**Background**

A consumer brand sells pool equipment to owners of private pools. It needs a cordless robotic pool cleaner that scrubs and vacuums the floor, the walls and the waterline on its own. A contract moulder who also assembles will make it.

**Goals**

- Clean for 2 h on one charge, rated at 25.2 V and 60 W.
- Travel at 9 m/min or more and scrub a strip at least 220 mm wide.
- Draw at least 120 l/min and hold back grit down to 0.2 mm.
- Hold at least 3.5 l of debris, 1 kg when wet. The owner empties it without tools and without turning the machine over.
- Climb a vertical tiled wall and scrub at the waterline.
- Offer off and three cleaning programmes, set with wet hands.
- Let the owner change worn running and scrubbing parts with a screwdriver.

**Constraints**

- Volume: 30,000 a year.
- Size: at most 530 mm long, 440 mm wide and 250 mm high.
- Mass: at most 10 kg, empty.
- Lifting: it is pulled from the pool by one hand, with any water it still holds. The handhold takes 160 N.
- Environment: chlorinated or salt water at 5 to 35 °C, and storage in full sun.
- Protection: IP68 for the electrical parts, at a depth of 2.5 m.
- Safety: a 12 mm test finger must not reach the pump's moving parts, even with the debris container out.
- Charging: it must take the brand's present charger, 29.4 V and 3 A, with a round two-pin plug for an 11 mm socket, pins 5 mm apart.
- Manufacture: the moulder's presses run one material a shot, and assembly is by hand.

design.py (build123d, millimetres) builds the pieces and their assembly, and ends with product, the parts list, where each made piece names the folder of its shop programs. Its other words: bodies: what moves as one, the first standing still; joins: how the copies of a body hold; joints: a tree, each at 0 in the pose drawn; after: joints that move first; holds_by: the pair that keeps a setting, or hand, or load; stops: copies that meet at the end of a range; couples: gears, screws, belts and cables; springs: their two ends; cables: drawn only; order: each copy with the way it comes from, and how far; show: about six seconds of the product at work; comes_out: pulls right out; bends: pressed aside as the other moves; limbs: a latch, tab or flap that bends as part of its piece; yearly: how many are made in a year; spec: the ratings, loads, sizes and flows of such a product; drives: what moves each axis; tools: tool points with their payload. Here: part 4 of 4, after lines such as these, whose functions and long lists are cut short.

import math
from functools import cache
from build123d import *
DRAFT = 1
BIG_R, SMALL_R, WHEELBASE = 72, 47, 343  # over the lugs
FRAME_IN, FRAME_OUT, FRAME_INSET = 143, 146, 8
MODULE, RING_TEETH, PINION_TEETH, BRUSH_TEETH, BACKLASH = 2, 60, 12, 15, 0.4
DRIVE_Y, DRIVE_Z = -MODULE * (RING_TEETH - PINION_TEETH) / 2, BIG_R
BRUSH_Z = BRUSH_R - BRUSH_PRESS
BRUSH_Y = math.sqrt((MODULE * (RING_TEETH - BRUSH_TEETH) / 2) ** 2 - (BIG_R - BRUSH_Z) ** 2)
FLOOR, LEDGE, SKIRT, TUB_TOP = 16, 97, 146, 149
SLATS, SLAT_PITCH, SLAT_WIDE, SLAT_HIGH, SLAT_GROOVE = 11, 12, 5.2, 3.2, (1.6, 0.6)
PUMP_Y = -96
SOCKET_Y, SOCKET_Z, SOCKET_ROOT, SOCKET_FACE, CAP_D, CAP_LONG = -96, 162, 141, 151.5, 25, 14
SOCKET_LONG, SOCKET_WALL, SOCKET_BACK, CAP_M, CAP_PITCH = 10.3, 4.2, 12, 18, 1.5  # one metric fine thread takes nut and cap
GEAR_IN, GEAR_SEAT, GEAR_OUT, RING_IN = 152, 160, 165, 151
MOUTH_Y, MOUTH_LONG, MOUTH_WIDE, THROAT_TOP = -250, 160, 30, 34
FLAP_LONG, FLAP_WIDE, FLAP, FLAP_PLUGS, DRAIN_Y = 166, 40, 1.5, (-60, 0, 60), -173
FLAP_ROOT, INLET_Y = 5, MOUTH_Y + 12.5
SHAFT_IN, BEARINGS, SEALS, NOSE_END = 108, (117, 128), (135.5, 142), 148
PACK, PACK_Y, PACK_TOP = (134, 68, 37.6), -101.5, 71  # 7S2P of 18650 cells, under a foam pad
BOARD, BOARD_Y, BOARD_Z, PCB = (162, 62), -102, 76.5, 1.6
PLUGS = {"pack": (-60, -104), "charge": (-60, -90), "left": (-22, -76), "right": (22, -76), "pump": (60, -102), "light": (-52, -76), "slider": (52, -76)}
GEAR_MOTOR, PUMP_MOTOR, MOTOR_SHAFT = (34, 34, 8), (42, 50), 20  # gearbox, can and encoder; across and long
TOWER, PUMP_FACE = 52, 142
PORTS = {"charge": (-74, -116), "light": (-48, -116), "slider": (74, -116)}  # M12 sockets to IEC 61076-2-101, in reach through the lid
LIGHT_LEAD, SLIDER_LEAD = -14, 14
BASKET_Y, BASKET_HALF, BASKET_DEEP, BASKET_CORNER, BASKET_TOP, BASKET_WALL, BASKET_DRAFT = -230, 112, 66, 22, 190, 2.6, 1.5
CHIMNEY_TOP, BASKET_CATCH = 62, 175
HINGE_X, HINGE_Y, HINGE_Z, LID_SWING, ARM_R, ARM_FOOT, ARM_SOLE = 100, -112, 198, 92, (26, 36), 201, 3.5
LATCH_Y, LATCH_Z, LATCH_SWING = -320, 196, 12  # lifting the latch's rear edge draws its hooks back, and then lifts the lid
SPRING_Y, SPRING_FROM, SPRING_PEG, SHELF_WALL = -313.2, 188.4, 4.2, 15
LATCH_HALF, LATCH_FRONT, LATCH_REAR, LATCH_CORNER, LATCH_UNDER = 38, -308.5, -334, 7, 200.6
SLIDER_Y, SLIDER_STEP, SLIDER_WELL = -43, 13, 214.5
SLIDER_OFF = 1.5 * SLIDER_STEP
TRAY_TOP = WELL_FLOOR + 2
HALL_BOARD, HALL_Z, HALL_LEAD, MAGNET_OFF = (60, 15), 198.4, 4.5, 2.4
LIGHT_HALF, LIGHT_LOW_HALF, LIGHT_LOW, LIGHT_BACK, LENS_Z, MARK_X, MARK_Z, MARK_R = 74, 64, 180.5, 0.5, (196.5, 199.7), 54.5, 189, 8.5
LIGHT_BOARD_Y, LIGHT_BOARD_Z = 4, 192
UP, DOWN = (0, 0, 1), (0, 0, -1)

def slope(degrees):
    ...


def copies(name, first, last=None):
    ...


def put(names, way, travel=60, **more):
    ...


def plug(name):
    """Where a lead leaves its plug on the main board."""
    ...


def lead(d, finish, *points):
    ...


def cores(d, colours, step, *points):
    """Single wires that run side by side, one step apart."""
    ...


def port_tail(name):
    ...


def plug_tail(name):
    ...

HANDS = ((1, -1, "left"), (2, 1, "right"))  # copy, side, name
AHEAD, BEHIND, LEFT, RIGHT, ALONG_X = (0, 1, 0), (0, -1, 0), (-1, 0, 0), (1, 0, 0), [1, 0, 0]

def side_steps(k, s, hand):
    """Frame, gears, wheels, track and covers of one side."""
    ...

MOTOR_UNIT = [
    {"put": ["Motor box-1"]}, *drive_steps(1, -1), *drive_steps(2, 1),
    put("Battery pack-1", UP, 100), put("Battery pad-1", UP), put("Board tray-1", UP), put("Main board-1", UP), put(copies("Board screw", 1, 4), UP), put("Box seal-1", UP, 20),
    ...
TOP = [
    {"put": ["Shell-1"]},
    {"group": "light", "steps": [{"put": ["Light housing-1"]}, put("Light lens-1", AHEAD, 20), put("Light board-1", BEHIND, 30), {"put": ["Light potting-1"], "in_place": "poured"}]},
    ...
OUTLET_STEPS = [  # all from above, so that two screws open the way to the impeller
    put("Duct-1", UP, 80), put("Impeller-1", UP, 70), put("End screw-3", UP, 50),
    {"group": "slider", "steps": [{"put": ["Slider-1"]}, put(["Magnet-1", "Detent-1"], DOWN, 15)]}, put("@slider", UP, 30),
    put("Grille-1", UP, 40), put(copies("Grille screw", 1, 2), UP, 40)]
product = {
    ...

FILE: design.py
    "joints": [
        *({"name": f"{hand} {name}", "type": "hinge", "on": "hull", "moves": f"{hand} {name}", "at": [s * x, y, z], "axis": ALONG_X} for _, s, hand in HANDS
          for name, x, y, z in (("wheel", GEAR_SEAT, 0, BIG_R), ("idler", GEAR_SEAT, -WHEELBASE, SMALL_R), ("pinion", BEARINGS[1], DRIVE_Y, DRIVE_Z), ("brush", FRAME_OUT, BRUSH_Y, BRUSH_Z))),
        {"name": "pump", "type": "hinge", "on": "hull", "moves": "impeller", "at": [0, PUMP_Y, PUMP_FACE], "axis": list(UP)},
        {"name": "lid", "type": "hinge", "on": "hull", "moves": "lid", "at": [0, HINGE_Y, HINGE_Z], "axis": [-1, 0, 0], "range": [0, LID_SWING], "after": {"latch": LATCH_SWING}, "holds_by": "hand"},  # open, it rests past centre on its stop
        {"name": "latch", "type": "hinge", "on": "lid", "moves": "latch", "at": [0, LATCH_Y, LATCH_Z], "axis": [-1, 0, 0], "range": [0, LATCH_SWING]},
        {"name": "mode", "type": "slide", "on": "hull", "moves": "slider", "at": [SLIDER_OFF, SLIDER_Y, TRAY_TOP + 3], "axis": [-1, 0, 0], "range": [0, 3 * SLIDER_STEP], "holds_by": ["Detent-1", "Switch tray-1"]},
        {"name": "basket", "type": "slide", "on": "hull", "moves": "basket", "at": [0, BASKET_Y, BASKET_TOP], "axis": list(UP), "range": [0, 200], "comes_out": True, "after": {"latch": LATCH_SWING, "lid": LID_SWING}, "holds_by": "hand"},  # it stands on its seat, and the shut lid keeps it there
        {"name": "cap", "type": "screw", "on": "hull", "moves": "cap", "at": [-SOCKET_FACE, SOCKET_Y, SOCKET_Z], "axis": [-1, 0, 0], "pitch": CAP_PITCH, "range": [0, 1440], "comes_out": True},
    ],
    "stops": [*({"joint": "lid", "at": LID_SWING, "between": [arm, "Front cover-1"]} for arm in copies("Hinge arm", 1, 2)), *({"joint": "latch", "at": at, "between": ["Latch-1", "Lid-1"]} for at in (0, LATCH_SWING)),
              {"joint": "mode", "at": 0, "between": ["Slider-1", "Grille-1"]}, {"joint": "mode", "at": 3 * SLIDER_STEP, "between": ["Slider-1", "Grille-1"]}],
    "couples": [couple for k, _, hand in HANDS for couple in (
        {"follows": f"{hand} pinion", "drive": f"{hand} wheel", "ratio": RING_TEETH / PINION_TEETH, "between": [f"Pinion-{k}", f"Large wheel-{k}"]},
        {"follows": f"{hand} brush", "drive": f"{hand} wheel", "ratio": RING_TEETH / BRUSH_TEETH, "between": [f"Brush gear-{k}", f"Large wheel-{k}"]},
        {"follows": f"{hand} idler", "drive": f"{hand} wheel", "between": [f"Small wheel-{k}", f"Large wheel-{k}"], "belt": f"Track-{k}"})],
    "drives": [*({"joint": f"{hand} wheel", "by": [f"Gear motor-{k}", f"Gear motor shaft-{k}"], "rated": 2.2, "peak": 4.5, "speed": 150} for k, _, hand in HANDS),
               {"joint": "pump", "by": ["Pump motor-1", "Pump motor shaft-1"], "rated": 0.15, "peak": 0.2, "speed": 16800}],
    "tools": [{"on": "Basket-1", "at": [0, BASKET_Y, CHIMNEY_TOP], "payload_kg": 1}],
    "springs": [{"copy": "Latch spring-1", "from": ["lid", [0, SPRING_Y, SPRING_FROM]], "to": ["latch", [0, SPRING_Y, LATCH_UNDER]]}],
    "limbs": [{"name": name, "of": copy, "box": [[-FLAP_LONG / 2 - 1, -FLAP_WIDE, -FLAP - 1], [FLAP_LONG / 2 + 1, -FLAP_ROOT, 1]], "at": [0, y - FLAP_ROOT, z], "axis": [way, 0, 0], "range": [0, swing]}
              for name, copy, y, z, way, swing in (("drain flap", "Check flap-1", DRAIN_Y, FLOOR - FLAP / 2, 1, 25), ("inlet flap", "Check flap-2", INLET_Y, CHIMNEY_TOP + FLAP / 2, -1, 60))],  # the water bends them open
    "bends": [["Detent-1", "Switch tray-1"]],
    # Rails: PACK, 25.2 V from the battery through a 7.5 A fuse, 6 A at the most; STANDBY, 3.3 V, 1 mA, from a micropower regulator;
    # 5 V, 0.3 A, from a step-down converter that runs only at the slider's three working positions and on charge; 3.3 V, 0.1 A, from a regulator behind it.
    # VM is PACK behind a switch that shuts only at those positions, with no charger. It feeds all three drivers. At off, or with a broken lead, 90 uA flow.
    # Each gear motor (limited to 1 A): an H-bridge on VM, and its encoder on 3.3 V and a timer input, by six wires.
    # Pump motor (3 A peak): a three-phase bridge on VM, by three wires. Its current tells water from air. A thermistor on the main board reads the box's air.
    # Light board: 5 V through a 0.5 A resettable fuse, and three switched returns, by a four-core lead to the light port.
    # Slider board: STANDBY and three Hall outputs, by a five-core lead to the slider port.
    # Charging socket: 29.4 V, 3 A, into PACK through a blocking diode, by a two-core lead to the charge port.
    # The cover's four leads lie in service loops over the gear motors, so that they are plugged in with the cover laid aside.
    "cables": [
        *cores(2.4, ("red", "black"), (0, 3.6, 0), ((-PACK[0] / 2, PLUGS["pack"][1], 52), (-1, 0, 0)), ((-84, PLUGS["pack"][1], 68), UP), ((-84, PLUGS["pack"][1], 88), UP), ((-72, PLUGS["pack"][1], 100), (1, 0, 0)), ((*PLUGS["pack"], BOARD_Z + PCB + 9), DOWN)),
        *(core for _, s, hand in HANDS for core in cores(1, ("red", "black", "yellow", "green", "blue", "white"), (1.25, 0, 0), plug(hand), ((s * 19, DRIVE_Y - 14, 103), AHEAD), ((s * 15.3, DRIVE_Y, DRIVE_Z + 16), DOWN))),
        *cores(1.8, ("yellow", "green", "blue"), (0, -1.8, 1.8), plug("pump"), ((48, -88, 106), AHEAD), ((48, -40, 108), AHEAD), ((39, -30, 108), LEFT), ((30, -40, 108), BEHIND), ((32, -82, 106), BEHIND),
               ((PUMP_MOTOR[0] / 2, PUMP_Y, 102), LEFT)),
        *cores(1.6, ("red", "black"), (1.7, 0, 1.7), plug("charge"), ((-74, -76, 102), AHEAD), ((-78, -42, 106), AHEAD), ((-68, -31, 108), RIGHT), ((-58, -42, 108), BEHIND), ((-55, -98, 107), BEHIND),
               ((-54, -116, 96), (-0.3, -0.5, -0.8)), ((-66, -122, 93), (-0.9, 0.4, 0)), port_tail("charge")),
        lead(2.6, "grey rubber", plug("light"), ((-50, -62, 101), AHEAD), ((-49, -40, 106), AHEAD), ((-40, -30, 106), RIGHT), ((-31, -40, 106), BEHIND), ((-32, -78, 104), BEHIND), ((-42, -104, 93), BEHIND), port_tail("light")),
        lead(2.6, "grey rubber", plug("slider"), ((58, -62, 101), AHEAD), ((62, -40, 106), AHEAD), ((71, -30, 106), RIGHT), ((80, -40, 106), BEHIND), ((79, -78, 104), BEHIND), ((75, -104, 94), BEHIND), port_tail("slider")),
        lead(4, "black rubber", plug_tail("charge"), ((-119, -134, 138), BEHIND), ((-121, -172, 134), BEHIND), ((-123, -186, 148), UP), ((-125, -172, 161), AHEAD), ((-126.5, -110, SOCKET_Z), AHEAD),
             ((SOCKET_BACK - SOCKET_FACE, SOCKET_Y, SOCKET_Z), LEFT)),
        lead(4, "black rubber", plug_tail("light"), ((-48, -116, 177), UP), ((-46, -101, 192), AHEAD), ((-37, -70, 191), (0.3, 1, -0.1)), ((-31, -55, 174), DOWN), ((-29, -55, 146), DOWN), ((-25, -41, 132), AHEAD),
             ((-20, -27, 146), UP), ((-16, -27, 174), UP), ((LIGHT_LEAD, -12, MARK_Z), AHEAD), ((LIGHT_LEAD, LIGHT_BOARD_Y, MARK_Z), AHEAD)),
        lead(4, "black rubber", plug_tail("slider"), ((74, -114, 179), UP), ((74, -98, 193), AHEAD), ((72, -60, 193), AHEAD), ((52, -34, 193), LEFT), ((37, -34, 178), DOWN), ((38, -35, 150), DOWN), ((25, -37, 137), LEFT),
             ((12, SLIDER_Y + HALL_LEAD, 150), UP), ((SLIDER_LEAD, SLIDER_Y + HALL_LEAD, 186), UP), ((SLIDER_LEAD, SLIDER_Y + HALL_LEAD, HALL_Z), UP)),
    ],
    "order": [
        {"put": ["Tub-1"]}, put("Check flap-1", DOWN, 20), put("Suction strip-1", DOWN, 20), put(copies("Strip screw", 1, 4), DOWN, 20), put(copies("Side float", 1, 2), UP, 140),
        {"group": "motor unit", "steps": MOTOR_UNIT}, put("@motor unit", UP, 140), put(copies("Foot screw", 1, 4), DOWN, 20),
        *(put(f"Gear plate-{k}", (s * slope(DRAFT), 0, 1), 90) for k, s, _ in HANDS), put(copies("Float", 1, 2), UP),
        {"group": "basket", "steps": [
            {"put": ["Basket-1"]}, *({"put": [name], "path": [[3 * x, 3 * y, 0], [0, 0, 170]]} for name, x, y in (("Long mesh-1", 0, -1), ("Long mesh-2", 0, 1), ("Short mesh-1", 1, 0), ("Short mesh-2", -1, 0))),
            put("Check flap-2", UP, 150), put("Basket cover-1", UP, 30)]},
        put("@basket", UP, 150),
        put([f"{name.title()} plug-1" for name in PORTS], UP, 20),  # on the top's leads, whose loops let it be held 130 above
        {"group": "top", "steps": TOP}, put("@top", UP, 70), put(copies("Shell screw", 1, 4), DOWN, 150), *OUTLET_STEPS,
        {"group": "brush", "steps": [{"put": ["Brush hanger-1"]}, *(step for k, s, _ in HANDS for step in (
            {"group": f"roller {k}", "steps": [{"put": [f"Brush core-{k}"]}, put(f"Brush wrap-{k}", (-s, 0, 0), 150), put(f"Brush end-{k}", (s, 0, 0), 30)]}, put(f"@roller {k}", (s, 0, 0), 30)))]},
        put("@brush", DOWN, 100), put(copies("Floor screw", 1, 2), DOWN, 20),
        *(step for hand in HANDS for step in side_steps(*hand)),
        put("Cross tube-1", BEHIND, 100), put(copies("Floor screw", 3, 4), DOWN, 20),
    ],
    "show": [
        {"move": {"mode": SLIDER_STEP}, "seconds": 0.5}, {"light": True, "seconds": 0.3},
        {"move": {"left wheel": -300, "right wheel": -300, "pump": 3600, "inlet flap": 45}, "seconds": 2, "steady": True},
        {"move": {"left wheel": -450, "right wheel": -150, "pump": 5400}, "seconds": 1, "steady": True},
        {"move": {"latch": LATCH_SWING, "mode": 0, "inlet flap": 0}, "seconds": 0.4}, {"move": {"lid": LID_SWING}, "seconds": 1}, {"move": {"basket": 190}, "seconds": 1},
    ],
    "spec": {"size": [395, 475, None], "grams": 9000, "volts": 25.2, "watts": 60, "ip": 68, "run_hours": 2,
             "loads": [{"on": "Grip-1", "newtons": 160, "way": list(BEHIND), "at": [0, -369, 195]}],  # hanging by the grip, full of water
             "flows": [{"of": "water", "bar": 0.025, "in": [0, MOUTH_Y, FLOOR + 4], "out": [SLAT_PITCH / 2, PUMP_Y, 215], "open": {"inlet flap": 60}}]},
}
